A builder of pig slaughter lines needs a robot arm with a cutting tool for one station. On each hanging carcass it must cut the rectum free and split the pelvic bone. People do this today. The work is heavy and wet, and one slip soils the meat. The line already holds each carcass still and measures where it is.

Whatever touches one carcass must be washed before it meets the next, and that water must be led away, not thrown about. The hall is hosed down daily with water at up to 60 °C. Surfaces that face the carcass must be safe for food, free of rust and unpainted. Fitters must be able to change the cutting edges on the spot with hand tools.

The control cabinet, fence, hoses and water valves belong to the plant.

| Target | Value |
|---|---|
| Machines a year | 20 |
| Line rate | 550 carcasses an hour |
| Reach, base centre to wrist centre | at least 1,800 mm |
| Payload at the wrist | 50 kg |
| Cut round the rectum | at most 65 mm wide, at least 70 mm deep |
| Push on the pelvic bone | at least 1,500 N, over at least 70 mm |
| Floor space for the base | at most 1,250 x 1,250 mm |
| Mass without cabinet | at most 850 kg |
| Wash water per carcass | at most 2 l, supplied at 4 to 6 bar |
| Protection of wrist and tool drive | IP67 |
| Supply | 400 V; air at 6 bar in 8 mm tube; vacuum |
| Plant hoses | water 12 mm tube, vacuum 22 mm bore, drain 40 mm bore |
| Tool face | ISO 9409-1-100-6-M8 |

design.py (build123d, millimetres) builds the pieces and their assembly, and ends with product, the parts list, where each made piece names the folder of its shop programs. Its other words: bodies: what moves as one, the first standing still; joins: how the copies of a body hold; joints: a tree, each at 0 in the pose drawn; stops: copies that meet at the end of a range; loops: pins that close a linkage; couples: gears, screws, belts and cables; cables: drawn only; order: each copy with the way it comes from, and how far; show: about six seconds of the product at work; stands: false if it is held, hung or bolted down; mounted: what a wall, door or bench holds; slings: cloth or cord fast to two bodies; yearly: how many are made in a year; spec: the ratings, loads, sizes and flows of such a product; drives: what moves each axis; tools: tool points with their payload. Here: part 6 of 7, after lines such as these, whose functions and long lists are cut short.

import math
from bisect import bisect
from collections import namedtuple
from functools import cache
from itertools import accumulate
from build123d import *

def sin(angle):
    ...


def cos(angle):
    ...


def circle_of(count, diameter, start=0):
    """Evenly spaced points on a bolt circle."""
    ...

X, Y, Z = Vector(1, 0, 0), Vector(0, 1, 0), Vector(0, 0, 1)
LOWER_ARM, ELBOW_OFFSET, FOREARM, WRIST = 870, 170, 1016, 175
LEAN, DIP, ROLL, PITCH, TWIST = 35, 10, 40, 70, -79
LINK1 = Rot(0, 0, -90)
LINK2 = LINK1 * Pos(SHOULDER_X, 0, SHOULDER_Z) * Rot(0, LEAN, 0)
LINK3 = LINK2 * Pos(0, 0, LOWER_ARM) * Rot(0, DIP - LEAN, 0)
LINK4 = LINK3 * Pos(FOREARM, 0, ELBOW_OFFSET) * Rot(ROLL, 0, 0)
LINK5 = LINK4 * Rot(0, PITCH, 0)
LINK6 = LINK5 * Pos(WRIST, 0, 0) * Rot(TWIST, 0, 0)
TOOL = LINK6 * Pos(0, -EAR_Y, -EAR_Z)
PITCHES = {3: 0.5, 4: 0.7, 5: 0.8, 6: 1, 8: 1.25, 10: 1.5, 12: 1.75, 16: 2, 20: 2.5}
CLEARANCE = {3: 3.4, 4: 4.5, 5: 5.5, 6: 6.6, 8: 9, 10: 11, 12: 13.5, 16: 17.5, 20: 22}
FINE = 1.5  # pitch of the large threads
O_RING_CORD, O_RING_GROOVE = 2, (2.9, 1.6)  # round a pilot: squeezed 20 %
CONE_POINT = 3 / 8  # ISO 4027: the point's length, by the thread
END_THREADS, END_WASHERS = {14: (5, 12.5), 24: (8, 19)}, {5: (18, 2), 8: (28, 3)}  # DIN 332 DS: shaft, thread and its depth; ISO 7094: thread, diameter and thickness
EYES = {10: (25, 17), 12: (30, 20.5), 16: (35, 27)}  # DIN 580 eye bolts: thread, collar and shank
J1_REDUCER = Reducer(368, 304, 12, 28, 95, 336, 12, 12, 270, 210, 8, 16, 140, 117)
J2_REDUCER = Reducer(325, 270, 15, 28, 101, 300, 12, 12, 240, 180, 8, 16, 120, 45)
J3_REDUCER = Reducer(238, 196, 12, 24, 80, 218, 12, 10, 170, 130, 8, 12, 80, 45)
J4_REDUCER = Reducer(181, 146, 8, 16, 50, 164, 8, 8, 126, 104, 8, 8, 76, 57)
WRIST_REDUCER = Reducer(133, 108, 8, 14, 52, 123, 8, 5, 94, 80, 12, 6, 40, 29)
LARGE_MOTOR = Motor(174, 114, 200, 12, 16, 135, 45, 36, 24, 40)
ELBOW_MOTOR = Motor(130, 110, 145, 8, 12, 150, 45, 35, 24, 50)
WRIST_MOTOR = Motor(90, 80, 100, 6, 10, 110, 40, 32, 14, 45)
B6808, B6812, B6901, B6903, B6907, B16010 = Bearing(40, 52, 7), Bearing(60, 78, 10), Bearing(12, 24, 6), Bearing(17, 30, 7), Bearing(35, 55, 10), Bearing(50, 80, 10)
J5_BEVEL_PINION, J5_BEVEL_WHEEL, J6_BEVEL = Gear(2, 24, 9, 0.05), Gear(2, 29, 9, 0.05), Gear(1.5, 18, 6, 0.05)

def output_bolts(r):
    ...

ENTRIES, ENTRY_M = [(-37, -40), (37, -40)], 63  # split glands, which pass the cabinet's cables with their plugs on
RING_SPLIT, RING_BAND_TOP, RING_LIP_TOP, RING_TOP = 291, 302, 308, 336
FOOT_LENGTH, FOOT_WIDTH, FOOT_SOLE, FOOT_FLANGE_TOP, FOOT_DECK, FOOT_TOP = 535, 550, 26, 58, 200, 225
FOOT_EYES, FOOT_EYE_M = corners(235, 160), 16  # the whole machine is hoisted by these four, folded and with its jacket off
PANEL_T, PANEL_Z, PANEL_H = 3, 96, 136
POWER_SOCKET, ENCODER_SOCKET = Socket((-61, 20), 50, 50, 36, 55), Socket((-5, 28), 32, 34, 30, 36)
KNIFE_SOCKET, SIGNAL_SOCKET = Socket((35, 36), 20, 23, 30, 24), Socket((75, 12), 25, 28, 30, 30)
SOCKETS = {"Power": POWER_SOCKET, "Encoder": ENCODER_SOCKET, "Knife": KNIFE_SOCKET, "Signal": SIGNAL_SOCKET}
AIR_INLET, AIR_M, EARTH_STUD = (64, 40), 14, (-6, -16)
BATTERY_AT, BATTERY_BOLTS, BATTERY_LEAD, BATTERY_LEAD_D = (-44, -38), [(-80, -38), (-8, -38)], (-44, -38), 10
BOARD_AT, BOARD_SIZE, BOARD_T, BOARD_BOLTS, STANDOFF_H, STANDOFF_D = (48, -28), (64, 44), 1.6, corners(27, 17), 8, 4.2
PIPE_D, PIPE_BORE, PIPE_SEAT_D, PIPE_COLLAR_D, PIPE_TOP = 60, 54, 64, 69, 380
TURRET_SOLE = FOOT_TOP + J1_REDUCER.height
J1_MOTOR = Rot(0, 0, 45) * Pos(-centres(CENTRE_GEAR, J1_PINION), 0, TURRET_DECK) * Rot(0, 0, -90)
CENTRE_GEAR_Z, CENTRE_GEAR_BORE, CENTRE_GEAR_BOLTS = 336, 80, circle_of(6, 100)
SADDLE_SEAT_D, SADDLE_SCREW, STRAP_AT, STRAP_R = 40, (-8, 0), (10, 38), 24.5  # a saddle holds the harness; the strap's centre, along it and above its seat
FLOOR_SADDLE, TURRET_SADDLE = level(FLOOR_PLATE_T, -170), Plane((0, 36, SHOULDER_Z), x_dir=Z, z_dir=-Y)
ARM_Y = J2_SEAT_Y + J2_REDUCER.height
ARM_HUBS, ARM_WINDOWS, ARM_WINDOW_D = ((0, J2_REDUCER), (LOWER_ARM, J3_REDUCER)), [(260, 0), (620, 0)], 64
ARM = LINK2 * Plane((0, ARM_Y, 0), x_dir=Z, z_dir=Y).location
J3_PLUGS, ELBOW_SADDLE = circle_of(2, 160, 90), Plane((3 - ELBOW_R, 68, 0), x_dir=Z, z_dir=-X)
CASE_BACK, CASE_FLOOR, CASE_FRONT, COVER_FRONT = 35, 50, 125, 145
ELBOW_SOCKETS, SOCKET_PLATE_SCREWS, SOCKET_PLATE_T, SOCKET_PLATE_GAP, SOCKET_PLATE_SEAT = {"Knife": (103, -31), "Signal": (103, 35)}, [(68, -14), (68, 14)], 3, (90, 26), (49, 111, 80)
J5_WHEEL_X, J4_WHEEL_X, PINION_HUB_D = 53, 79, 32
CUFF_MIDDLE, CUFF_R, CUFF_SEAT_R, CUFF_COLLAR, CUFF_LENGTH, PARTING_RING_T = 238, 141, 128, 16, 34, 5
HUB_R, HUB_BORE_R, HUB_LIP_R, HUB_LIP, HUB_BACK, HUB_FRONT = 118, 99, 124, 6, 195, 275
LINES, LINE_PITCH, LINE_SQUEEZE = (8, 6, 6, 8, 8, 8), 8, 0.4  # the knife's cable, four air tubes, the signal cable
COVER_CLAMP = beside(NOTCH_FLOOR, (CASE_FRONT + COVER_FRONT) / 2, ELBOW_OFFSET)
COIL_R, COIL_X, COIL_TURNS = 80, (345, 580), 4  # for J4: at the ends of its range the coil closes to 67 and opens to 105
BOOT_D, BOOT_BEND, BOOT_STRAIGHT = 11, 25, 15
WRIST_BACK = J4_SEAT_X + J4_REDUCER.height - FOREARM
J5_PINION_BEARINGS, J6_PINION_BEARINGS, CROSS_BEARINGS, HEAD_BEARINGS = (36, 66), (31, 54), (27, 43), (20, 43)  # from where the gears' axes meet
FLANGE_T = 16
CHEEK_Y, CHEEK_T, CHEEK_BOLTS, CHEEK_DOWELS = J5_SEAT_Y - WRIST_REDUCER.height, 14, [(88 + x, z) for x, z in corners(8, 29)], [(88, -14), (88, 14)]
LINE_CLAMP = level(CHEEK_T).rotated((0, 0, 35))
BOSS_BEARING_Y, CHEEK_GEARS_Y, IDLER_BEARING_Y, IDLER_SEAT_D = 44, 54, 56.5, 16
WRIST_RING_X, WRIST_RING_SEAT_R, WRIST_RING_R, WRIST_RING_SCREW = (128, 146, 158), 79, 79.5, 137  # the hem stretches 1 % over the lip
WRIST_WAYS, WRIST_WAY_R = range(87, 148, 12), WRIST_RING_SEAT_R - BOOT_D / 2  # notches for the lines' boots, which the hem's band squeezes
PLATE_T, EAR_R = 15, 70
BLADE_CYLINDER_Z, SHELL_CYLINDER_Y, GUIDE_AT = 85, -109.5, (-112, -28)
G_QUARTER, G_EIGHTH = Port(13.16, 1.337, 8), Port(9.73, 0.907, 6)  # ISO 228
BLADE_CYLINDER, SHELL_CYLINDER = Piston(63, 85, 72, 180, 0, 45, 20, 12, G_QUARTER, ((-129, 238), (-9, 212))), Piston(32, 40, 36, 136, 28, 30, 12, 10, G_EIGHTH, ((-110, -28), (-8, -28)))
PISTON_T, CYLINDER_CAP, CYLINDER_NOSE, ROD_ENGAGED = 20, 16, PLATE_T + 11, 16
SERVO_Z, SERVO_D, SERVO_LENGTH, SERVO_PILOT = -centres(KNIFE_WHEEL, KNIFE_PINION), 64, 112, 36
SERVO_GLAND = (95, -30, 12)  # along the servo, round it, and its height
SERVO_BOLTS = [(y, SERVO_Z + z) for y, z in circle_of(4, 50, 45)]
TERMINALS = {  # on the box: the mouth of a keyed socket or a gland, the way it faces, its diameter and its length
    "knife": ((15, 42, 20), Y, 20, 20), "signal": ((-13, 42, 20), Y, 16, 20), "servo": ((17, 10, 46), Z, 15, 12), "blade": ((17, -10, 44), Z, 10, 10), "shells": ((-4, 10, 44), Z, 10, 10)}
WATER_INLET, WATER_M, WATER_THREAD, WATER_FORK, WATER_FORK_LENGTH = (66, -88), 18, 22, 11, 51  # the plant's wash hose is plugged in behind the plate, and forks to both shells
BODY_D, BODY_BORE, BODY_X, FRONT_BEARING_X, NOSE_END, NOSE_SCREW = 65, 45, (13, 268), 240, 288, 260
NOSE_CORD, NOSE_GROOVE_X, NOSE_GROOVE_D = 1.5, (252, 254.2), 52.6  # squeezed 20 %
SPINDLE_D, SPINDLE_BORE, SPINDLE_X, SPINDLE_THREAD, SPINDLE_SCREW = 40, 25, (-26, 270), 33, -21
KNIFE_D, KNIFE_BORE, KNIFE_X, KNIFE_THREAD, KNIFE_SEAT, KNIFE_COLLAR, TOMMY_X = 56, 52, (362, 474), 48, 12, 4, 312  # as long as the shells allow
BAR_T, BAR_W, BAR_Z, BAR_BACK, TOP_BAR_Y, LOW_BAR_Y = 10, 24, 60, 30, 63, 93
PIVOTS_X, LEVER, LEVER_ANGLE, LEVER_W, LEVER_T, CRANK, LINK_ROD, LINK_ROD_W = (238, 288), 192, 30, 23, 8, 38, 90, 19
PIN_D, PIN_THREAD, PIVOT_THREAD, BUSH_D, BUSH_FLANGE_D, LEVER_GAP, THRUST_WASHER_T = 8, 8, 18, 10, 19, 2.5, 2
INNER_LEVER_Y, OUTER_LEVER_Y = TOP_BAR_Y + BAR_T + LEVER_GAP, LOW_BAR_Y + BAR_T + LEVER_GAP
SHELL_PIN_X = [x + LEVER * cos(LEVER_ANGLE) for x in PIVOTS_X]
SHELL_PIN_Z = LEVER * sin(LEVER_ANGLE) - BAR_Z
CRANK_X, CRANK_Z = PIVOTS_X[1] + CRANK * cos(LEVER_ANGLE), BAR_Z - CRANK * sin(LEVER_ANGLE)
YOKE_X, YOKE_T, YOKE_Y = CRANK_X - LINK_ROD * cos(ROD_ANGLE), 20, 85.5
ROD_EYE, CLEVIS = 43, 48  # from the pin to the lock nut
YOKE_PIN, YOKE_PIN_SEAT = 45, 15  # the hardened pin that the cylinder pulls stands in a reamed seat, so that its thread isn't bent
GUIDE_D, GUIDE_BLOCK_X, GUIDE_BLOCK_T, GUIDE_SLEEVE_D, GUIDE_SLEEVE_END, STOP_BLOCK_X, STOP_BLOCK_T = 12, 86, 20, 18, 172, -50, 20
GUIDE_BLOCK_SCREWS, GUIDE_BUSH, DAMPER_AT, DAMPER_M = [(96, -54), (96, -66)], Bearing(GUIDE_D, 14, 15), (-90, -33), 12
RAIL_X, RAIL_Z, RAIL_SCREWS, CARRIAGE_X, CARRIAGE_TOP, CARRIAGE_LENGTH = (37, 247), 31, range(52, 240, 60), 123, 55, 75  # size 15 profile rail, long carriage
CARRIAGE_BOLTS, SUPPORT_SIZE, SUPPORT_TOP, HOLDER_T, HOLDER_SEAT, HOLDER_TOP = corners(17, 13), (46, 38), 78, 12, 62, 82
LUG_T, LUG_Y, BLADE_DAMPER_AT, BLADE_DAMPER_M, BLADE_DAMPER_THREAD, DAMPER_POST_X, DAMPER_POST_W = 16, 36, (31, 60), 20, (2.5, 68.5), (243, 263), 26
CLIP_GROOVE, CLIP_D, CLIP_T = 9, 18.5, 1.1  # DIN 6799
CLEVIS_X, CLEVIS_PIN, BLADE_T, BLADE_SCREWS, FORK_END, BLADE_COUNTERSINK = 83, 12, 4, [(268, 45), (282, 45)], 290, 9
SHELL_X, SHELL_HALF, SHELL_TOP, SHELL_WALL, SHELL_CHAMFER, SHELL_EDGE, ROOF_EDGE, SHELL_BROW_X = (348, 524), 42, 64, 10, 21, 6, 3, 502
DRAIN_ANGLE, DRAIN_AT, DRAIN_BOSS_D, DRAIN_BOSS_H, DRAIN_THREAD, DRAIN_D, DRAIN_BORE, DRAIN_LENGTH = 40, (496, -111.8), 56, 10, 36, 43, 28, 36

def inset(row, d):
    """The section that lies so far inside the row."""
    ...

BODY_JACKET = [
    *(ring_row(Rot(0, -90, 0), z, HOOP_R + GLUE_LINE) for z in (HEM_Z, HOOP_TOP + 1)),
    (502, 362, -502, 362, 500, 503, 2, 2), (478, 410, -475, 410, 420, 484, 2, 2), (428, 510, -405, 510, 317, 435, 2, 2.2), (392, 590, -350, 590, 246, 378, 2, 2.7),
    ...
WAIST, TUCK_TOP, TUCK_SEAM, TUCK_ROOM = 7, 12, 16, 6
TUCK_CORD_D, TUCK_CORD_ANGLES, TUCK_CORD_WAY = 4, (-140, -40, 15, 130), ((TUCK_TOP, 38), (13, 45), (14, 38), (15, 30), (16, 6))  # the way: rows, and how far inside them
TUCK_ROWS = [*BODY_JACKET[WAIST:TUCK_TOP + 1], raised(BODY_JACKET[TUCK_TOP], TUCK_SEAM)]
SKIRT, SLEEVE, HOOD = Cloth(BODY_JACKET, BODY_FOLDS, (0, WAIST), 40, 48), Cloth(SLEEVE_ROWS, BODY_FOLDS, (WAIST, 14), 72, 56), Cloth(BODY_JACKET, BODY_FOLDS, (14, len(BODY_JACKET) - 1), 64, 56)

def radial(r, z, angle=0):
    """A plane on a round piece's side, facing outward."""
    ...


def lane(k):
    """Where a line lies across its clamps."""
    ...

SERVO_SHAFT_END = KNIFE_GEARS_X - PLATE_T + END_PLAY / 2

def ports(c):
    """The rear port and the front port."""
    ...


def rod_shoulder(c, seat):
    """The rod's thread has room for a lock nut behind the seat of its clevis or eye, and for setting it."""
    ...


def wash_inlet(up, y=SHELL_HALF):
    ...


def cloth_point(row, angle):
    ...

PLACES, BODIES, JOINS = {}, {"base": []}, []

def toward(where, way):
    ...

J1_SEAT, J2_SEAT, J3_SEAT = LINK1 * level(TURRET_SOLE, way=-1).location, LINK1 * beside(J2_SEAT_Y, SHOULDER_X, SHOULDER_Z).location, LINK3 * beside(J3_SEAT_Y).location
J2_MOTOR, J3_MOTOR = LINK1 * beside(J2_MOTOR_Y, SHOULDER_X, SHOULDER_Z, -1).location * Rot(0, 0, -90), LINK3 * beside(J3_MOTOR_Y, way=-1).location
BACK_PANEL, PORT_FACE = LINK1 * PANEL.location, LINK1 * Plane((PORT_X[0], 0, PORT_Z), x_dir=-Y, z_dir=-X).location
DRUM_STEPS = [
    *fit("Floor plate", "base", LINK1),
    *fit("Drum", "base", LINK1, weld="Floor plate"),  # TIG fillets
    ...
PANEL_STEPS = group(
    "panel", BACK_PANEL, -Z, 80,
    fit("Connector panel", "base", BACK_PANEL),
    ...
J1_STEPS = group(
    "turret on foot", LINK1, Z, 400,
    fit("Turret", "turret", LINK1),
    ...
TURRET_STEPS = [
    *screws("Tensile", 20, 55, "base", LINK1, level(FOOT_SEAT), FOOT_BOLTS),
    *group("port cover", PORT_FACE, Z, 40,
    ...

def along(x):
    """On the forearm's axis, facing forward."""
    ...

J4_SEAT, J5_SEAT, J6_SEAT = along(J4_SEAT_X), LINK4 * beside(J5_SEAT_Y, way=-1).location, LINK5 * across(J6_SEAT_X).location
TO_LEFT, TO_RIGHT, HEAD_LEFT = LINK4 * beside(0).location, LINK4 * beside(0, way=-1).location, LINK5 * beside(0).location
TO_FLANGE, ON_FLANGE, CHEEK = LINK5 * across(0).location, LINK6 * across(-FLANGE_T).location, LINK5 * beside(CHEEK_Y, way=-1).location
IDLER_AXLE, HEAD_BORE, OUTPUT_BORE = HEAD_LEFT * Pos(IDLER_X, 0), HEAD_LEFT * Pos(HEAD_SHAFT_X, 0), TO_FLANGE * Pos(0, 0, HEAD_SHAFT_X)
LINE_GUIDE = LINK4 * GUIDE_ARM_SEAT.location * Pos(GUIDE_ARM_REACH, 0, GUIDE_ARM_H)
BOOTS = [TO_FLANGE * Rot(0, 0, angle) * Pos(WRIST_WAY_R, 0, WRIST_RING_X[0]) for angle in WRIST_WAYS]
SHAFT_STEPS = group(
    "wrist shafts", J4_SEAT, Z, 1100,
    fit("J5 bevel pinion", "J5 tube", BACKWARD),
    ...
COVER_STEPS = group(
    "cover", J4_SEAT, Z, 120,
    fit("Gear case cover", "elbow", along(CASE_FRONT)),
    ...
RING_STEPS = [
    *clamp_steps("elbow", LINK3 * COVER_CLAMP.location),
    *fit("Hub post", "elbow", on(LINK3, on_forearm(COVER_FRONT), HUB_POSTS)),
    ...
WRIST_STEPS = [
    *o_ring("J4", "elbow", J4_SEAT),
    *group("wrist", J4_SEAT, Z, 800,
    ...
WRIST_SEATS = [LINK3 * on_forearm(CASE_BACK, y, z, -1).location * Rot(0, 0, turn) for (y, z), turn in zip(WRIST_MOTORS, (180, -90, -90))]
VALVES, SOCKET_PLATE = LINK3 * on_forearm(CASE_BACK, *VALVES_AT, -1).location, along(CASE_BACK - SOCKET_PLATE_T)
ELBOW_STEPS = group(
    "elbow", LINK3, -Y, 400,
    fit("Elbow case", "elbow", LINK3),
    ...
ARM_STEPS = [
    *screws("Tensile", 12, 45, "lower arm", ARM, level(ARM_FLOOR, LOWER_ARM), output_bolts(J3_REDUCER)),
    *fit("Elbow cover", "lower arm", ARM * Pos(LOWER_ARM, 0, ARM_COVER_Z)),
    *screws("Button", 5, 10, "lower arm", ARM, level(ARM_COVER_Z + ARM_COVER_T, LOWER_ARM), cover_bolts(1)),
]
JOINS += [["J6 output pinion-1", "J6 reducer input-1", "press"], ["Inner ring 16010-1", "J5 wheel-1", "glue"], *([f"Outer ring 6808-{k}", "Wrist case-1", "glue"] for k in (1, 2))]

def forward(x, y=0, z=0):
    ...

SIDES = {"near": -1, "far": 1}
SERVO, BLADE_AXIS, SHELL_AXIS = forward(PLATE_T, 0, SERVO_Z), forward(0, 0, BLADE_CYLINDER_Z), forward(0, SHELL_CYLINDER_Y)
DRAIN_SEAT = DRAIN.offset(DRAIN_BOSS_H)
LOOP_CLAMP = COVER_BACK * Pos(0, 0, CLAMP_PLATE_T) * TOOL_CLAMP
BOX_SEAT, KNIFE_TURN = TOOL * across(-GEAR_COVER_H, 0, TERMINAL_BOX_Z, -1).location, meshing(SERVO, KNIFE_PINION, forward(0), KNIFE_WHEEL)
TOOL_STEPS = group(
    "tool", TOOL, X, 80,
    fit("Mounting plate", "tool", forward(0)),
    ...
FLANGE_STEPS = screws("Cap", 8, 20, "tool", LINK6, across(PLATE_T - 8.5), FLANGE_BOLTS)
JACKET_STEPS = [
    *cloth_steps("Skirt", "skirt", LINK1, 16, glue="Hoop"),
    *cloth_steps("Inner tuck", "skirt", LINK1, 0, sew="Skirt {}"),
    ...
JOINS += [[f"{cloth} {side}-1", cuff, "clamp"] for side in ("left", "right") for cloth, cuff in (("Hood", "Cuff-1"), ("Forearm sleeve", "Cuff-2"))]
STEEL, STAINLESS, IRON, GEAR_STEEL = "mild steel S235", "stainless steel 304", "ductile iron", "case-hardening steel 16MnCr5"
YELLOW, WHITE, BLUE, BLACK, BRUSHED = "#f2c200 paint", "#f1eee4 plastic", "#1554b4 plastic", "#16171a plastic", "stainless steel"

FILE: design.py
MADE = {
    (STAINLESS, BRUSHED): "Floor plate, Drum, Port, Port flange, Port cover, Duct, Drum flange, Ring keeper, Hoop, Connector panel, Hub keeper, Hub post, Parting ring, Mounting plate, Body, Wing, Wing cover, Top bar, Low bar, Spindle, "
                          "Knife holder, Suction tube, Mandrel, Blade support, Blade holder, Front lever, Rear lever, Connecting rod, Yoke, Guide rod, Guide block, Guide sleeve, Stop block, Upper bracket, "
                          "Lower bracket, Backing strip, Drain spigot, Spray head, Tool flange, Gear cover, Socket plate, Guide arm, Damper post, Clamp plate, Lower spray head",
    ("stainless steel 420", BRUSHED): "Knife, Blade",
    ("HDPE", WHITE): "Fixed ring, Turning ring",
    ("acetal (POM)", WHITE): "Cuff, Wrist ring",
    ("acetal (POM)", BLACK): "Nose cap",
    ("HDPE", BLUE): "Upper shell, Lower shell",
    (IRON, "dark grey paint"): "Foot",
    (IRON, YELLOW): "Turret, Lower arm, Elbow case, Wrist case",
    ("aluminium A356", YELLOW): "Forearm",
    (STEEL, YELLOW): "Shoulder cover, Elbow cover, Cheek cover, Gear case cover",
    (STEEL, "blackened steel"): "Cable pipe, J4 tube, J5 tube, J4 stub, J5 stub, Long spacer, Short spacer, Neck spacer, Wheel spacer",
    ("steel C45", "blackened steel"): "J3 adapter, J6 shaft, J6 coupling, Idler axle, Cheek plate, Bearing carrier",
    (GEAR_STEEL, "steel"): "Centre gear, J1 pinion, Wrist pinion, J4 wheel, J5 wheel, Cheek pinion, Cheek idler, Knife wheel, Knife pinion",
    ("aluminium 7075-T6", "aluminium"): "Wrist head, Left cheek",
    ("aluminium 6061-T6", "aluminium"): "Ring hub",
    ("FR4", "green plastic"): "Battery board",
    ("fabric", "#0f55c8 plastic"): ", ".join(f"{part} {side}" for part in ("Skirt", "Inner tuck", "Outer tuck", "Sleeve", "Hood", "Forearm sleeve", "Wrist bag") for side in ("left", "right")) + ", Wrist hem",
}


def thread(d, pitch, z0, z1, at=(0, 0), male=False):
    return {"male": male, "d": d, "pitch": pitch, "from": [*at, z0], "to": [*at, z1]}


def tapped_in(points, m, z0, z1):
    return [thread(m, PITCHES[m], z0, z1, p) for p in points]


def port_threads(c):
    return [{"male": False, "d": c.port.d, "pitch": c.port.pitch, "from": list(p.origin), "to": list(p.offset(-8).origin)} for p in ports(c)]


def bought(name, grams, finish="steel", material="steel", threads=()):
    return {"bought": name, "grams": grams, "finish": finish, "material": material, **({"threads": list(threads)} if threads else {})}


def bought_reducer(size, name, r, grams, input_threads=()):
    output_threads = [] if r is J4_REDUCER else tapped_in(output_bolts(r), r.m, r.height, r.height - 2 * r.m)
    return {f"{size} reducer case": bought(name, grams[0], "blackened steel"), f"{size} reducer output": bought(name, grams[1], threads=output_threads),
            f"{size} reducer input": bought(name, grams[2], threads=input_threads)}


def end_thread(shaft, end):
    m, depth = END_THREADS[shaft]
    return tapped_in([(0, 0)], m, end, end + depth)


def bought_motor(size, name, m, grams):
    finishes = {"stator": "black paint", "rotor": "steel", "brake": "black paint", "encoder": "#c4161c plastic"}
    return {f"{size} {part}": bought(name, g, finish, threads=end_thread(m.shaft, -m.reach) * (part == "rotor")) for (part, finish), g in zip(finishes.items(), grams)}


def bought_bearing(size, name, grams):
    return {f"Inner ring {size}": bought(name, 0.4 * grams), f"Outer ring {size}": bought(name, 0.6 * grams)}


def bought_bevel(gear, kind, grams):
    return bought(f"straight bevel {kind}, module {gear.module}, {gear.teeth} teeth, case-hardened and lapped", grams)


def bought_socket(size, rating, grams):
    s = SOCKETS[size]
    return {f"{size} socket": bought(f"circular panel socket M{s.m}, keyed, {rating}", grams, "nickel", "aluminium", [thread(s.m, FINE, 0, -14, male=True)]),
            f"{size} socket nut": bought(f"lock nut M{s.m}x1.5", s.m / 2, "nickel", "brass", [thread(s.m, FINE, 0, 5)])}


def bought_cylinder(size, c, grams, seat, ends):
    name = f"stainless round air cylinder, bore {c.bore}, stroke {c.stroke}, 10 bar, with {ends} at both ends and two reed switches"
    return {f"{size} cylinder": bought(name, grams[0], BRUSHED, STAINLESS, [thread(c.nose, FINE, 0, CYLINDER_NOSE, male=True), *port_threads(c)]),
            f"{size} piston": bought(name, grams[1], "chrome", STAINLESS, [thread(c.thread, 1.25, rod_shoulder(c, seat), seat + ROD_ENGAGED, male=True)]),
            f"{size} rod nut": {"bought": f"ISO4035 M{c.thread}x1.25", "finish": BRUSHED},
            f"{size} cylinder nut": bought(f"cylinder nose nut M{c.nose}x1.5, stainless", grams[2], BRUSHED, STAINLESS, [thread(c.nose, FINE, 0, 10)])}


SERVO_NAME, GUIDE_NAME = "stainless wash-down servo motor 400 W, 1.3 N m, 3000 rpm, with resolver and thermal protector", "stainless profile rail guide, size 15, 210 long, with long carriage"
SCREW_STANDARDS = {"Tensile": "ISO4762", "Cap": "ISO4762", "Button": "ISO7380", "Countersunk": "ISO10642", "Set": "ISO4026"}  # tensile: class 12.9; all others stainless A2
BOUGHT = {
    **{name: {"bought": f"{SCREW_STANDARDS[name.split()[0]]} {name.split()[2]}", "finish": "blackened steel" if name.startswith("Tensile") else BRUSHED}
       for name in PLACES if name.split()[0] in SCREW_STANDARDS},
    "Grub screw M5x8": bought("cone-point set screw ISO 4027, M5, 8 long", 0.8, BRUSHED, STAINLESS, [thread(5, PITCHES[5], 0, CONE_POINT * 5 - 8, male=True)]),
    **bought_reducer("J1", "hollow cycloidal reducer 1960 N m, 35:1, with main bearings and seals", J1_REDUCER, (17000, 34000, 5000), tapped_in(CENTRE_GEAR_BOLTS, 6, TURRET_SOLE - CENTRE_GEAR_Z, TURRET_SOLE - CENTRE_GEAR_Z + 16)),
    **bought_reducer("J2", "cycloidal reducer 3136 N m, 171:1, with main bearings and seals", J2_REDUCER, (14000, 30000, 1200)),
    **bought_reducer("J3", "cycloidal reducer 1568 N m, 145:1, with main bearings and seals", J3_REDUCER, (6000, 13500, 900)),
    **bought_reducer("J4", "hollow cycloidal reducer 265 N m, 36.6:1, with main bearings and seals", J4_REDUCER, (2400, 4000, 620)),
    **bought_reducer("J5", "cycloidal reducer 245 N m, 41:1, with main bearings and seals", WRIST_REDUCER, (1300, 2700, 200)),
    **bought_reducer("J6", "cycloidal reducer 245 N m, 63:1, with main bearings and seals", WRIST_REDUCER, (1300, 2700, 200)),
    **bought_motor("Large", "AC servo motor 4.5 kW, 22 N m, 5000 rpm, with 24 V brake, absolute encoder and thermal protector", LARGE_MOTOR, (14000, 5500, 4000, 400)),
    **bought_motor("Elbow", "AC servo motor 3 kW, 14.3 N m, 4500 rpm, with 24 V brake, absolute encoder and thermal protector", ELBOW_MOTOR, (7500, 3400, 2200, 400)),
    **bought_motor("Wrist", "AC servo motor 1 kW, 4 N m, 5000 rpm, with 24 V brake, absolute encoder and thermal protector", WRIST_MOTOR, (2600, 1100, 800, 350)),
    "J5 bevel pinion": bought_bevel(J5_BEVEL_PINION, "pinion with inner spline", 300),
    "J5 bevel wheel": bought_bevel(J5_BEVEL_WHEEL, "wheel with keyed shank", 210),
    "J6 bevel pinion": bought_bevel(J6_BEVEL, "gear with socket", 120),
    "Cross shaft": bought_bevel(J6_BEVEL, "gear with long hub and keyed shank", 105),
    "Head shaft": bought_bevel(J6_BEVEL, "gear with keyed shank", 100),
    "J6 output pinion": bought_bevel(J6_BEVEL, "gear with short hub and keyed shank", 65),
    "End cap": bought("rubber-cased end cap 52 x 7", 14, "black rubber", "rubber NBR"),
    "Circlip": {**bought("internal circlip DIN 472, 30 x 1.2", 2, "blackened steel", "spring steel"), "flexible": True},
    "Line clamp": bought("grooved strain-relief clamp for four lines of 8 and two of 6", 5, BLACK, "nylon PA6"),
    "Line guide": bought("guide bridge with rounded mouths for six lines to 8", 4, BLACK, "nylon PA6"),
    **{f"Line boot {d}": bought(f"slit strain-relief elbow for a line of {d}, bend radius {BOOT_BEND}", grams, "black rubber", "rubber EPDM") for d, grams in ((8, 3), (6, 4.5))},
    "Eye bolt": bought("lifting eye bolt DIN 580, M16, 700 kg", 280, "zinc", threads=[thread(FOOT_EYE_M, PITCHES[FOOT_EYE_M], 0, -EYES[FOOT_EYE_M][1], male=True)]),
    **{f"End washer M{m}": bought(f"large washer ISO 7094, {CLEARANCE[m]} x {d} x {t}", grams) for (m, (d, t)), grams in zip(END_WASHERS.items(), (3.6, 13))},
    **bought_bearing("16010", "ball bearing 16010, 50 x 80 x 10", 180),
    **bought_bearing("6808", "ball bearing 6808-2RS, 40 x 52 x 7", 33),
    **bought_bearing("6812", "ball bearing 6812-2RS, 60 x 78 x 10", 105),
    **bought_bearing("6907", "stainless ball bearing 6907-2RS, 35 x 55 x 10", 75),
    **{f"{ring} ring {size}": {"bought": f"BEARING {size}"} for size in (6901, 6903) for ring in ("Inner", "Outer")},
    "Bearing sleeve": bought("rubber bearing sleeve 24 x 26 x 10, with two lips", 1, "black rubber", "rubber NBR"),
    **{f"{size} O-ring": {"bought": f"ORING {unit.pilot + 1}x{O_RING_CORD}", "material": "rubber NBR"}
       for size, unit in (("J1", J1_REDUCER), ("J2", J2_REDUCER), ("J3", J3_REDUCER), ("J4", J4_REDUCER), ("Wrist", WRIST_REDUCER), ("Large motor", LARGE_MOTOR), ("Elbow motor", ELBOW_MOTOR), ("Wrist motor", WRIST_MOTOR))},
    "Servo O-ring": {"bought": f"ORING {SERVO_PILOT + 1}x{O_RING_CORD}", "material": "rubber FKM"},
    "Nose O-ring": {"bought": f"ORING 52x{NOSE_CORD}", "material": "rubber FKM"},
    "Pipe seal": bought("radial shaft seal 60 x 75 x 8", 8, "black rubber", "rubber NBR"),
    "J4 seal": bought("radial shaft seal 55 x 72 x 8", 9, "black rubber", "rubber NBR"),
    "Flange seal": bought("radial shaft seal 115 x 130 x 12, with dust lip and stainless spring", 22, "black rubber", "rubber FKM"),
    "Spindle seal": bought("radial shaft seal 40 x 52 x 7", 5, "black rubber", "rubber FKM"),
    "Suction seal": bought("radial shaft seal 22 x 32 x 7", 3, "black rubber", "rubber FKM"),
    "Grommet": bought("rubber grommet for a 64 hole in a 12 wall", 20, "black rubber", "rubber EPDM"),
    "Grease plug": {"bought": "ISO4026 M12x12"},
    "Small grease plug": {"bought": "ISO4026 M8x8"},
    "Dowel": {"bought": "ISO2338 8x20"},
    "Flange dowel": {"bought": "ISO2338 8x20", "finish": BRUSHED},  # its end lies open in the mounting plate
    "Short cross pin": {"bought": "ISO2338 4x16"},
    "Long cross pin": {"bought": "ISO2338 4x20"},
    "Standoff": {"bought": "STANDOFF M3x8"},
    **bought_socket("Power", "35 poles, 600 V 30 A", 190),
    **bought_socket("Encoder", "37 poles, 50 V 3 A", 85),
    **bought_socket("Knife", "4 poles, 500 V 8 A", 40),
    **bought_socket("Signal", "19 poles, 50 V 3 A", 60),
    "Split gland": bought("split cable gland M63 with grommets and strain relief, IP66", 70, BLACK, "nylon PA6", [thread(ENTRY_M, FINE, 0, -14, male=True)]),
    "Split gland nut": bought("split lock nut M63x1.5", 12, BLACK, "nylon PA6", [thread(ENTRY_M, FINE, 0, 6)]),
    "Terminal box": bought("stainless terminal box IP69K with three glands, a keyed 4-pole 500 V socket and a keyed 17-pole 50 V socket", 280, BRUSHED, STAINLESS),
    "Zip": bought("watertight zip, 14 wide", 35, "#0f55c8 plastic", "TPU"),
    **{f"{name} welt": bought(f"seam welt of coated fabric, 5 wide, {length} m", 9 * length, "#0c47a8 plastic", "fabric") for name, length in (("Hem", 2.9), ("Sleeve", 0.7), ("Left crown", 0.6), ("Right crown", 0.6), ("Forearm", 0.5))},
    "Air union": bought("push-in bulkhead union M14 for 8 tube", 30, "nickel", "brass", [thread(AIR_M, 1, 0, -14, male=True)]),
    "Air union nut": bought("lock nut M14x1", 5, "nickel", "brass", [thread(AIR_M, 1, 0, 4)]),
    "Water union": bought("stainless push-in bulkhead union M18 for 12 tube", 45, BRUSHED, STAINLESS, [thread(WATER_M, 1, 0, -WATER_THREAD, male=True)]),
    "Water fork": bought("stainless push-in Y with a female thread M18x1, for two 12 tubes", 170, BRUSHED, STAINLESS, [thread(WATER_M, 1, 0, WATER_THREAD - PLATE_T + 1)]),
    "Earth nut": {"bought": "ISO4032 M6", "finish": BRUSHED},
    "Toothed washer": bought("toothed lock washer DIN 6797 for M6, stainless", 0.3, BRUSHED, STAINLESS),
    "Earth lug": bought("earth ring terminal M6 for 6 mm2", 3, "nickel", "copper"),
    "Saddle": bought("harness saddle M6 with strap, for bundles to 60", 10, BLACK, "nylon PA6"),
    "Battery box": bought("battery box with four AA cells, 6 V", 130, BLACK, "ABS"),
    "Valve island": bought("valve island, two 5/2 valves, 24 V 2 W", 190, "aluminium", "aluminium"),
    "Ring band": {**bought("stainless band clamp 1018 with worm lock", 215, BRUSHED, STAINLESS), "flexible": True},
    "Cuff clamp": {**bought("stainless band clamp 260", 52, BRUSHED, STAINLESS), "flexible": True},
    "Wrist clamp": {**bought("stainless band clamp 162", 32, BRUSHED, STAINLESS), "flexible": True},
    "Servo": bought(SERVO_NAME, 1700, BRUSHED, STAINLESS, tapped_in([(y, z - SERVO_Z) for y, z in SERVO_BOLTS], 5, 0, 12)),
    "Servo rotor": bought(SERVO_NAME, 400, threads=end_thread(WRIST_MOTOR.shaft, SERVO_SHAFT_END)),
    **bought_cylinder("Blade", BLADE_CYLINDER, (1940, 660, 100), CLEVIS_X - CLEVIS, "elastic buffers"),  # an air cushion would hold back the push
    **bought_cylinder("Shell", SHELL_CYLINDER, (520, 300, 32), YOKE_X - ROD_EYE, "self-adjusting air cushions"),
    **{f"Fitting {port.tube}": bought(f"push-in one-way flow control {size} for {port.tube} tube, meter-out, with locked needle", grams, BLACK, "acetal (POM)", [thread(port.d, port.pitch, 0, -7, male=True)])
       for size, port, grams in (("G1/4", G_QUARTER, 9), ("G1/8", G_EIGHTH, 5))},
    "Clevis": bought("clevis DIN 71752 G 12 x 24, stainless", 120, BRUSHED, STAINLESS, [thread(12, 1.25, -CLEVIS, -24)]),
    "Clevis pin": bought("clevis pin 12 with groove, stainless", 30, BRUSHED, STAINLESS),
    "E-clip": {"bought": f"DIN6799 {CLIP_GROOVE}", "finish": BRUSHED},
    "Rod eye": bought("rod end ISO 12240-4, bore 10, M10x1.25, stainless", 65, BRUSHED, STAINLESS, [thread(10, 1.25, -ROD_EYE, 17 - ROD_EYE)]),
    "Damper": bought("stainless shock absorber M12x1, stroke 10", 65, "blackened steel", STAINLESS, [thread(DAMPER_M, 1, -8, -100, male=True)]),
    "Damper nut": {"bought": f"ISO4035 M{DAMPER_M}x1", "finish": BRUSHED},
    "Blade damper": bought("stainless shock absorber M20x1.5, stroke 15, 58 J a stroke", 150, BRUSHED, STAINLESS, [thread(BLADE_DAMPER_M, FINE, *(-z for z in BLADE_DAMPER_THREAD), male=True)]),
    "Blade damper nut": bought("stainless lock nut M20x1.5", 9, BRUSHED, STAINLESS, [thread(BLADE_DAMPER_M, FINE, 0, 6)]),
    "Rail": bought(GUIDE_NAME, 300, BRUSHED, STAINLESS),
    "Carriage": bought(GUIDE_NAME, 250, BRUSHED, STAINLESS, tapped_in(CARRIAGE_BOLTS, 4, CARRIAGE_TOP - RAIL_Z, CARRIAGE_TOP - RAIL_Z - 8)),
    **{f"Shoulder screw {n}": bought(f"shoulder screw 8 on M6, {n} long, short thread, hardened stainless, 40 HRC", 7 + 0.4 * n, BRUSHED, "stainless steel 420", [thread(6, 1, -n, -n - PIN_THREAD, male=True)])
       for n in (12, 18, YOKE_PIN)},
    "Pivot screw": bought("shoulder screw 8 on M6, 12 long, long thread, hardened stainless, 40 HRC", 14, BRUSHED, "stainless steel 420", [thread(6, 1, -12, -12 - PIVOT_THREAD, male=True)]),
    "Pivot nut": {"bought": "ISO7040 M6", "finish": BRUSHED},
    "Flanged bush": bought("polymer flanged bush 8 x 10 x 8", 0.8, BLACK, "acetal (POM)"),
    "Plain bush": bought("polymer bush 8 x 10 x 8", 0.3, BLACK, "acetal (POM)"),
    "Thrust washer": bought("polymer thrust washer 8 x 16 x 2", 0.5, BLACK, "acetal (POM)"),
    "Guide bush": bought("polymer bush 12 x 14 x 15", 0.9, BLACK, "acetal (POM)"),
    "Suction bush": bought("polymer bush 22 x 28 x 15", 5, WHITE, "acetal (POM)"),
}
PLANNED_THREADS = {
    "Spindle": [thread(SPINDLE_THREAD, FINE, SPINDLE_X[1] - 16, SPINDLE_X[1], male=True)],
    "Knife holder": [thread(SPINDLE_THREAD, FINE, FRONT_BEARING_X + B6907.width, SPINDLE_X[1]), thread(KNIFE_THREAD, FINE, KNIFE_X[0] + 3, KNIFE_X[0] + KNIFE_SEAT, male=True)],
    "Knife": [thread(KNIFE_THREAD, FINE, KNIFE_X[0], KNIFE_X[0] + KNIFE_SEAT)],
    "Stop block": [thread(DAMPER_M, 1, 0, STOP_BLOCK_T, DAMPER_AT)],
    "Damper post": [{"male": False, "d": BLADE_DAMPER_M, "pitch": FINE, "from": [DAMPER_POST_X[0], *BLADE_DAMPER_AT], "to": [DAMPER_POST_X[1], *BLADE_DAMPER_AT]}],
    **{name: [{"male": False, "d": WATER_M, "pitch": 1, "from": list(wash_inlet(up, SHELL_HALF - SHELL_WALL).origin), "to": list(wash_inlet(up, SHELL_HALF - WATER_THREAD - 1).origin)}]
       for name, up in (("Spray head", 1), ("Lower spray head", -1))},
    "Drain spigot": [thread(DRAIN_THREAD, FINE, -3, -14, male=True)],
    "Lower shell": [{"male": False, "d": DRAIN_THREAD, "pitch": FINE, "from": list(DRAIN_SEAT.origin), "to": list(DRAIN_SEAT.offset(-16).origin)}],
}


def at(frame, point=(0, 0, 0)):
    return [round(v, 4) for v in (frame * Pos(point)).position]


def joint(name, parent, child, frame, axis, point=(0, 0, 0), kind="hinge", **more):
    return {"name": name, "type": kind, "on": parent, "moves": child, "at": at(frame, point), "axis": toward(frame, axis), **more}


def spinner(name, parent, frame, axis=Z):
    return joint(name, parent, name, frame, axis)


def geared(follower, driver, ratio, a, b, unit=False):
    return {"follows": follower, "drive": driver, "ratio": ratio, "between": [a, b], **({"unit": True} if unit else {})}


def drive(name, stator, rotor, rated, peak, speed, **more):
    return {"joint": name, "by": [stator, rotor], "rated": rated, "peak": peak, "speed": speed, **more}


def pose(seconds, *angles, **more):
    """The jacket's rings go round with J1 and J4."""
    return {"move": {**{f"J{k + 1}": a for k, a in enumerate(angles)}, "base ring": angles[0], "front cuff": angles[3], **more}, "seconds": seconds}


LINKAGE_JOINTS, LINKAGE_LOOPS = [], []
for side, s in SIDES.items():
    for shell, y, up in (("lower", INNER_LEVER_Y, -1), ("upper", OUTER_LEVER_Y, 1)):
        y, rod = s * (y + LEVER_T / 2), f"{side} {shell} rod"
        LINKAGE_JOINTS.append(joint(rod, "yoke", rod, TOOL, Y, (YOKE_X, y, 0)))
        LINKAGE_LOOPS.append({"between": [rod, f"{side} {shell} front lever"], "at": at(TOOL, (CRANK_X, y, -up * CRANK_Z)), "axis": toward(TOOL, Y)})
        for end, x, pin in zip(("rear", "front"), PIVOTS_X, SHELL_PIN_X):
            lever = f"{side} {shell} {end} lever"
            LINKAGE_JOINTS.append(joint(lever, "tool", lever, TOOL, Y, (x, y, -up * BAR_Z)))
            if (side, end) == ("near", "front"):
                LINKAGE_JOINTS.append(joint(f"{shell} shell", lever, f"{shell} shell", TOOL, Y, (pin, y, up * SHELL_PIN_Z)))
            else:
                LINKAGE_LOOPS.append({"between": [lever, f"{shell} shell"], "at": at(TOOL, (pin, y, up * SHELL_PIN_Z)), "axis": toward(TOOL, Y)})


def stop(body, frame, point, way):
    return [body, at(frame, point), toward(frame, Vector(way).normalized())]


def plug(body, frame, point, way, swing):
    """The run into a socket; it comes round from the side of the swing."""
    return [stop(body, frame, Vector(point) - way * 48 + swing * 52, -swing), stop(body, frame, point, way)]


def through_saddle(body, where, across_it, above):
    return [stop(body, where, (STRAP_AT[0] + x, across_it, STRAP_AT[1] + above), X) for x in (-20, 12)]


def from_panel(socket, lane):
    """Through the saddle under the foot, and up the cable pipe, above which it twists with J1, to the turret's saddle."""
    x, y = lane
    return [stop("base", BACK_PANEL, (socket[0] + x / 3, socket[1] + y / 3, 14), Z), *through_saddle("base", LINK1 * FLOOR_SADDLE.location, y, -x),
            stop("base", LINK1, (x, y, FOOT_DECK - 4), Z), stop("base", LINK1, (x, y, PIPE_TOP + 4), Z), *through_saddle("turret", LINK1 * TURRET_SADDLE.location, -x, -y)]


def up_the_arm(lane, k):
    """A loop for J2 over the turret, flat through the lower arm's hollow, and a loop for J3 to the elbow's saddle."""
    (x, y), flat, (low, _), (high, _) = lane, 11.2 * (k - 5.5), *ARM_WINDOWS
    return [stop("turret", LINK1, (x - 30, y - 10, 830), Z), stop("turret", LINK1, (130, y - 10, 1000 - x), X), stop("lower arm", ARM, (low + x, y, -20), Z), stop("lower arm", ARM, (low + x, y, 10), Z),
            stop("lower arm", ARM, (low + 75, flat, 56), X), stop("lower arm", ARM, (high - 75, flat, 56), X), stop("lower arm", ARM, (high - x, y, 10), -Z),
            stop("lower arm", ARM, (high - x, y, -20), -Z), stop("elbow", LINK3, (-230, 90 - y, -280 - x), -X), stop("elbow", LINK3, (-320 - x, 80 - y, -190), Z),
            *through_saddle("elbow", LINK3 * ELBOW_SADDLE.location, -y, x)]


def through_clamp(body, where, k):
    return [stop(body, where, (x, lane(k), (LINES[k] - LINE_SQUEEZE) / 2), X) for x in (-8, 8)]


def round_x(body, frame, x, r, angle, way=X):
    """On a circle round the frame's x; the way is given along x, outward and onward."""
    return stop(body, frame * Rot(angle, 0, 0), (x, r, 0), way)


def quarter_bend(body, frame, r):
    """From the frame's z round to its x."""
    return [stop(body, frame, (r * (1 - cos(a)), 0, r * sin(a)), (sin(a), 0, cos(a))) for a in (0, 22.5, 45, 67.5, 90)]


def to_the_tool(k):
    """From the clamp at the gear case through the forearm ring, in slack turns round the forearm for J4, through the guide to the clamp on the J5 axis, and out by its boot."""
    side, forearm, (x0, x1), count = lane(k), LINK3 * Pos(0, 0, ELBOW_OFFSET), COIL_X, 4 * COIL_TURNS
    first, last = 45, 360 * COIL_TURNS + ROLL + 130
    lead = (x1 - x0) / math.radians(last - first) / COIL_R
    coil = [round_x("elbow" if 2 * n < count else "wrist", forearm, x0 + (x1 - x0) * n / count + 1.15 * side, COIL_R + 10 * (n == count), first + (last - first) * n / count, (lead, 0, 1)) for n in range(count + 1)]
    return [*through_clamp("elbow", LINK3 * COVER_CLAMP.location, k), *(round_x("elbow", forearm, x, r, -side / 1.3) for x, r in ((HUB_BACK, 86), (HUB_FRONT + 5, COIL_R))), *coil,
            *(stop("wrist", LINE_GUIDE, (x, side, max(LINES) / 2 + 0.2), X) for x in (-10, 70)), stop("wrist", LINK4, (-80, -114, 18 + 1.05 * side), (1, -0.15, 0)),
            *through_clamp("head", CHEEK * LINE_CLAMP.location, k), stop("head", LINK5, (50 - 0.7 * side, -115 + 0.1 * side, 60 + 0.45 * side), (0.7, 0.45, 0.45)),
            stop("head", BOOTS[k], (0, 0, -3), Z), *quarter_bend("head", BOOTS[k] * Pos(0, 0, BOOT_STRAIGHT), BOOT_BEND), *spare_loop(k)]


LOOP_BEND, LOOP_R, SPARE_LOOP = 28, 130, [((-32, 200, -158), (0, 1, -0.25), 0), ((-36, 440, -290), (0, 0.3, -1), 0), ((-42, 335, -400), (0, -1, 0.1), 35), ((-46, 125, -255), (0, -1, 1.1), 80)]  # point, way and twist

def spare_loop(k):
    """Hangs under the wrist, and ends in the tool's clamp; with J6 at either end of its range it has wound round the wrist ring."""
    x, onward = WRIST_RING_X[0] + BOOT_STRAIGHT + BOOT_BEND, WRIST_WAYS[-1] + 2 * WRIST_WAYS.step
    turn = quarter_bend("head", BOOTS[k] * Location(Plane((BOOT_BEND, 0, BOOT_STRAIGHT + BOOT_BEND), x_dir=(0, 1, -0.15), z_dir=X)), LOOP_BEND)[1:]
    gathered = [*turn, *(round_x("head", LINK5, x + 6 - 0.7 * (a - WRIST_WAYS[k]), LOOP_R, a, (-0.3, 0, 1)) for a in sorted({WRIST_WAYS[k] + 2 * WRIST_WAYS.step, onward}))]
    return [*gathered, *(stop("tool", TOOL, Vector(point) + (Vector(way).cross(X).normalized() * sin(twist) - X * cos(twist)) * 1.1 * lane(k), way) for point, way, twist in SPARE_LOOP),
            *through_clamp("tool", LOOP_CLAMP, k)]


def at_elbow(name, z):
    return stop("elbow", SOCKET_PLATE, (*ELBOW_SOCKETS[name], SOCKET_PLATE_T + z), Z)


def to_elbow(name):
    y, z = ELBOW_SOCKETS[name]
    return [stop("elbow", SOCKET_PLATE, (y - 18, z - 12, -110), (0.1, 0.5, 1)), at_elbow(name, -14)]


def to_spray_head(up):
    return [stop("upper shell" if up > 0 else "lower shell", TOOL * wash_inlet(up, SHELL_HALF + y).location, (0, 0, 0), -Z) for y in (24, 12)]


def from_fork(side):
    return stop("tool", forward(PLATE_T, *WATER_INLET), (side * WATER_FORK, 0, WATER_FORK_LENGTH - 10), Z)


def motor_plugs(m, body, where, swings):
    """Power with brake, and encoder."""
    return plug(body, where, (-m.square / 2 - 17, 0, m.body - 25), X, swings[0]), plug(body, where, (-48, 0, m.body + m.brake + 14), X, swings[1])


def at_terminal(name, way=-1):
    """Into the terminal box, or out of it."""
    mouth, facing, *_ = TERMINALS[name]
    return stop("tool", BOX_SEAT, mouth, facing * way)


def into(c, axis, k):
    port = axis * ports(c)[k].location
    return stop("tool", port, (0, 0, 12), -Z)


def line(d, finish, *stops):
    return {"d": d, "finish": finish, "through": list(stops)}


# Supply, from the cabinet, which holds the breakers, the amplifiers with their overload trips, the brake outputs, and the stop circuit that bars a restart:
#   power socket: six servo outputs at 400 V, each with earth and 24 V 1 A for its brake, one cable to each motor: J1 and J2 30 A on 4 mm2, J3 20 A on 2.5, J4 to J6 8 A on 0.75; earth to the panel's stud
#   encoder socket: 5 V 2 A and data for six encoders, one cable to each; the battery board feeds them 6 V while the cabinet is off
#   knife socket: the knife servo's 400 V 4 A and earth, one cable to a like socket at the elbow, and from there one with a plug at each end to the tool's terminal box
#   signal socket: 24 V 0.5 A; one cable to the two valves, and one, plugged at the elbow in the same way, to the terminal box for the servo's resolver and protector and the four reed switches
#   union: air at 6 bar to the valve island; the flow controls on the cylinders' ports set the blade to 400 mm/s and the shells' rod to 100
# These hoses, the water valves, and the fence with its door switch belong to the plant; the jacket's blower belongs to the machine
LANES = circle_of(3, 16.4) + circle_of(13, 40, 10)
MOTORS = [(LARGE_MOTOR, "turret", LINK1 * J1_MOTOR, (Z, Z)), (LARGE_MOTOR, "turret", J2_MOTOR, (-Y, -Y)), (ELBOW_MOTOR, "elbow", J3_MOTOR, (Y, (Y - Z).normalized())),
          *((WRIST_MOTOR, "elbow", seat, (Z, swing)) for seat, swing in zip(WRIST_SEATS, (Z, (Z + Y).normalized(), Y)))]
POWER_CABLES = {LARGE_MOTOR: 14, ELBOW_MOTOR: 12, WRIST_MOTOR: 8}
POWER_LANES, ENCODER_LANES, (AIR_LANE, KNIFE_LANE, SIGNAL_LANE, VALVE_LANE) = (1, 2, 0, 3, 5, 7), (9, 11, 4, 6, 8, 10), range(12, 16)
CLIMBING = sorted((k for k in range(len(LANES)) if k not in POWER_LANES[:2] + ENCODER_LANES[:2]), key=lambda k: LANES[k][1])


def harness(socket, k):
    return from_panel(socket, LANES[k]) + (up_the_arm(LANES[k], CLIMBING.index(k)) if k in CLIMBING else [])


def to_valves(side):
    return [stop("elbow", LINK3, (-265, side, ELBOW_OFFSET), (0, -0.7, 1)), stop("elbow", VALVES, (side, 0, 190), -Z), stop("elbow", VALVES, (side, 0, 80), -Z)]


def from_valve(k):
    """Over the wrist's motors, and between the two sockets."""
    n = 4 - k
    return [stop("elbow", VALVES, (14 - 9 * n, -10, 50), -Y), stop("elbow", LINK3, (-70 - 9 * n, 0, ELBOW_OFFSET + 175), Y), stop("elbow", LINK3, (-100 - 9 * n, 125 + 9 * n, ELBOW_OFFSET + 75), -Z),
            *(stop("elbow", SOCKET_PLATE, (SOCKET_PLATE_GAP[0] + y + 9 * (1 - k % 2), -0.6 * lane(k), z), Z) for y, z in ((9, -30), (7, 10)))]


def tuck_cord(angle):
    """Sewn to the tuck's fold and to the hood; with the tuck drawn right out it is stretched by 90 % at most."""
    points = [Vector(cloth_point(inset(TUCK_ROWS[-1] if k == TUCK_TOP else BODY_JACKET[k], d), angle)) for k, d in TUCK_CORD_WAY]
    return [stop("hood" if k >= HOOD.span[0] else "skirt", LINK1, p, after - before) for (k, _), before, p, after in zip(TUCK_CORD_WAY, [points[0], *points], points, [*points[1:], points[-1]])]


RUBBER, RED_TUBE, BLUE_TUBE = "black rubber", "#e2401c plastic", "#3f8fdc plastic"
CABLES = [
    *(line(d, RUBBER, *harness(socket.at, k), *end) for (m, body, where, swings), power, encoder in zip(MOTORS, POWER_LANES, ENCODER_LANES)
      for d, socket, k, end in zip((POWER_CABLES[m], 6), (POWER_SOCKET, ENCODER_SOCKET), (power, encoder), motor_plugs(m, body, where, swings))),
    line(3, RUBBER, stop("base", BACK_PANEL, (*BATTERY_LEAD, 0), Z), stop("base", BACK_PANEL, (-10, BATTERY_LEAD[1] + 2, 34), X), stop("base", BACK_PANEL, (BOARD_AT[0] - 20, BOARD_AT[1], STANDOFF_H + BOARD_T), -Z)),
    line(4, RUBBER, stop("base", BACK_PANEL, (BOARD_AT[0] + 20, BOARD_AT[1], STANDOFF_H + BOARD_T), Z), stop("base", BACK_PANEL, (32, -4, 50), (-1, 0.7, 0)),
         stop("base", BACK_PANEL, (ENCODER_SOCKET.at[0] + 6, ENCODER_SOCKET.at[1] - 9, 14), -Z)),
    line(5, "#8db600 plastic", stop("base", BACK_PANEL, (EARTH_STUD[0] - 19, EARTH_STUD[1], PANEL_T + 8.9), -X), stop("base", BACK_PANEL, (-46, -32, 34), Z), stop("base", BACK_PANEL, (-53, -16, 54), (-0.4, 1, 0)),
         stop("base", BACK_PANEL, (POWER_SOCKET.at[0], POWER_SOCKET.at[1] - 17, 14), -Z)),
    line(6, RUBBER, *harness(SIGNAL_SOCKET.at, VALVE_LANE), *to_valves(10)),
    line(8, BLUE_TUBE, *harness(AIR_INLET, AIR_LANE), *to_valves(-10)),
    line(8, RUBBER, *harness(KNIFE_SOCKET.at, KNIFE_LANE), *to_elbow("Knife")),
    line(8, RUBBER, *harness(SIGNAL_SOCKET.at, SIGNAL_LANE), *to_elbow("Signal")),
    line(LINES[0], RUBBER, at_elbow("Knife", KNIFE_SOCKET.length), *to_the_tool(0), at_terminal("knife")),
    line(LINES[5], RUBBER, at_elbow("Signal", SIGNAL_SOCKET.length), *to_the_tool(5), at_terminal("signal")),
    line(8, RUBBER, stop("tool", SERVO * radial(SERVO_D / 2, *SERVO_GLAND[:2]).location, (0, 0, SERVO_GLAND[2]), Z), stop("tool", TOOL, (72, 70, -120), (-1, 0, -0.1)), stop("tool", TOOL, (0, 56, -116), (-1, -0.1, 0.05)),
         stop("tool", TOOL, (-100, 68, -129), (-1, -0.6, 0.2)), stop("tool", TOOL, (-121, 38, -98), (0.3, -0.8, 1)), at_terminal("servo")),
    line(3, RUBBER, stop("tool", BLADE_AXIS * radial(BLADE_CYLINDER.outer / 2, -60, -20).location, (0, 0, 0), Z), stop("tool", TOOL, (-72, 56, 30), -Z), stop("tool", TOOL, (-100, 30, -42), (0, -0.5, -1)), at_terminal("blade")),
    line(3, RUBBER, stop("tool", SHELL_AXIS * radial(SHELL_CYLINDER.outer / 2, -24, 0).location, (0, 0, 0), Z), stop("tool", TOOL, (-34, -64, -40), (-0.3, 0.2, -1)), stop("tool", TOOL, (-70, -39, -78), (-1, 0.5, 0)),
         stop("tool", TOOL, (-97, -19, -77), Y), at_terminal("shells")),
    line(12, BLUE, from_fork(1), stop("tool", TOOL, (110, 88, -90), (1, 0.35, 0)), stop("tool", TOOL, (230, 126, -88), (1, 0.05, 0.2)),
         stop("far upper front lever", TOOL, (400, 131, -18), (cos(LEVER_ANGLE), 0, sin(LEVER_ANGLE))), *to_spray_head(1)),
    line(12, BLUE, from_fork(-1), stop("tool", TOOL, (110, 66, -89), (1, 0.35, -0.05)), stop("tool", TOOL, (230, 106, -100), (1, 0.15, 0)), stop("lower shell", TOOL, (400, 131, -72), (1, 0.1, 0.4)), *to_spray_head(-1)),
    line(LINES[4], RED_TUBE, *from_valve(4), *to_the_tool(4), stop("tool", TOOL, (-92, 10, -152), (-1, -0.6, 0.7)), stop("tool", TOOL, (-126, -30, -70), (0, -0.3, 1)), stop("tool", TOOL, (-129, -40, 5), (0, 0.1, 1)),
         into(BLADE_CYLINDER, BLADE_AXIS, 0)),
    line(LINES[3], BLUE_TUBE, *from_valve(3), *to_the_tool(3), stop("tool", TOOL, (-80, -8, -130), (-0.2, -0.9, 1)), stop("tool", TOOL, (-72, -58, -30), (0.25, -0.25, 1)), stop("tool", TOOL, (-41, -72, 23), (1, -0.1, 0.5)),
         into(BLADE_CYLINDER, BLADE_AXIS, 1)),
    line(LINES[2], BLACK, *from_valve(2), *to_the_tool(2), stop("tool", TOOL, (-96, 8, -130), (-0.5, -0.8, 1)), stop("tool", TOOL, (-110, -48, -46), (0, -0.6, 1)), into(SHELL_CYLINDER, SHELL_AXIS, 0)),
    line(LINES[1], BLACK, *from_valve(1), *to_the_tool(1), stop("tool", TOOL, (-68, 4, -128), (0.1, -1, 0.4)), stop("tool", TOOL, (-24, -54, -92), (0.6, -0.3, 1)), stop("tool", TOOL, (-8, -60, -40), (0, -0.3, 1)),
         into(SHELL_CYLINDER, SHELL_AXIS, 1)),
    *(line(TUCK_CORD_D, RUBBER, *tuck_cord(angle)) for angle in TUCK_CORD_ANGLES),
]

product = {
    "name": "AIRA bung dropper and H-bone cutter robot",
    "yearly": 20,
    "pieces": {**{name: {"folder": name.lower().replace(" ", "_"), "material": material, "finish": finish, **({"threads": PLANNED_THREADS[name]} if name in PLANNED_THREADS else {})}
                  for (material, finish), names in MADE.items() for name in names.split(", ")}, **BOUGHT},
    "bodies": BODIES,
    "joins": JOINS,
    # J1 to J6 have the arm's own ranges. Its controller keeps the links off the drum and the floor by zones, which depend on several axes at once
    "joints": [
        joint("J1", "base", "turret", LINK1, Z, (0, 0, FOOT_TOP + 40), range=[-180, 180]),
        joint("J2", "turret", "lower arm", LINK2, Y, (0, ARM_Y - 40, 0), range=[-90 - LEAN, 135 - LEAN]),
        joint("J3", "lower arm", "elbow", LINK3, Y, (0, ARM_Y - 40, 0), range=[LEAN - DIP - 240, LEAN - DIP + 85]),
        joint("J4", "elbow", "wrist", LINK4, X, (WRIST_BACK - 20, 0, 0), range=[-360 - ROLL, 360 - ROLL]),
        joint("J5", "wrist", "head", LINK4, Y, (0, CHEEK_Y + 20, 0), range=[-125 - PITCH, 125 - PITCH]),
        joint("J6", "head", "tool", LINK6, X, (-FLANGE_T - 20, 0, 0), range=[-360 - TWIST, 360 - TWIST]),
        spinner("centre gear", "turret", J1_SEAT, -Z), spinner("J1 rotor", "turret", LINK1 * J1_MOTOR), spinner("J2 rotor", "turret", J2_SEAT), spinner("J3 rotor", "elbow", J3_SEAT),
        spinner("J4 tube", "elbow", along(CASE_FRONT)), spinner("J5 tube", "elbow", along(J4_WHEEL_X)), spinner("J6 shaft", "wrist", along(FOREARM - J6_PINION_BEARINGS[1])),
        spinner("J4 rotor", "elbow", WRIST_SEATS[0], -Z), spinner("J5 rotor", "elbow", WRIST_SEATS[1], -Z),
        spinner("J5 input", "wrist", J5_SEAT, -Z), spinner("cross shaft", "wrist", TO_LEFT * Pos(0, 0, CROSS_BEARINGS[1])), spinner("idler", "head", IDLER_AXLE * Pos(0, 0, IDLER_BEARING_Y)),
        spinner("head shaft", "head", HEAD_BORE * Pos(0, 0, HEAD_BEARINGS[1])), spinner("J6 input", "head", J6_SEAT),
        joint("knife", "tool", "spindle", TOOL, X, (FRONT_BEARING_X, 0, 0)), spinner("knife rotor", "tool", SERVO),
        joint("shells", "tool", "yoke", TOOL, -X, (GUIDE_BLOCK_X, *GUIDE_AT), "slide", range=[0, SHELL_CYLINDER.stroke]),
        joint("blade", "tool", "blade", TOOL, X, (CARRIAGE_X, 0, RAIL_Z + 10), "slide", range=[0, BLADE_CYLINDER.stroke]),  # by the reed switches, the shells move only while it is drawn back
        *LINKAGE_JOINTS,
        joint("base ring", "base", "skirt", LINK1, Z, (0, 0, RING_SPLIT + 8), slack=True),
        joint("rear cuff", "elbow", "hood", along(CUFF_MIDDLE - 20), Z, slack=True),
        joint("front cuff", "elbow", "forearm sleeve", along(CUFF_MIDDLE + 20), Z, slack=True),
    ],
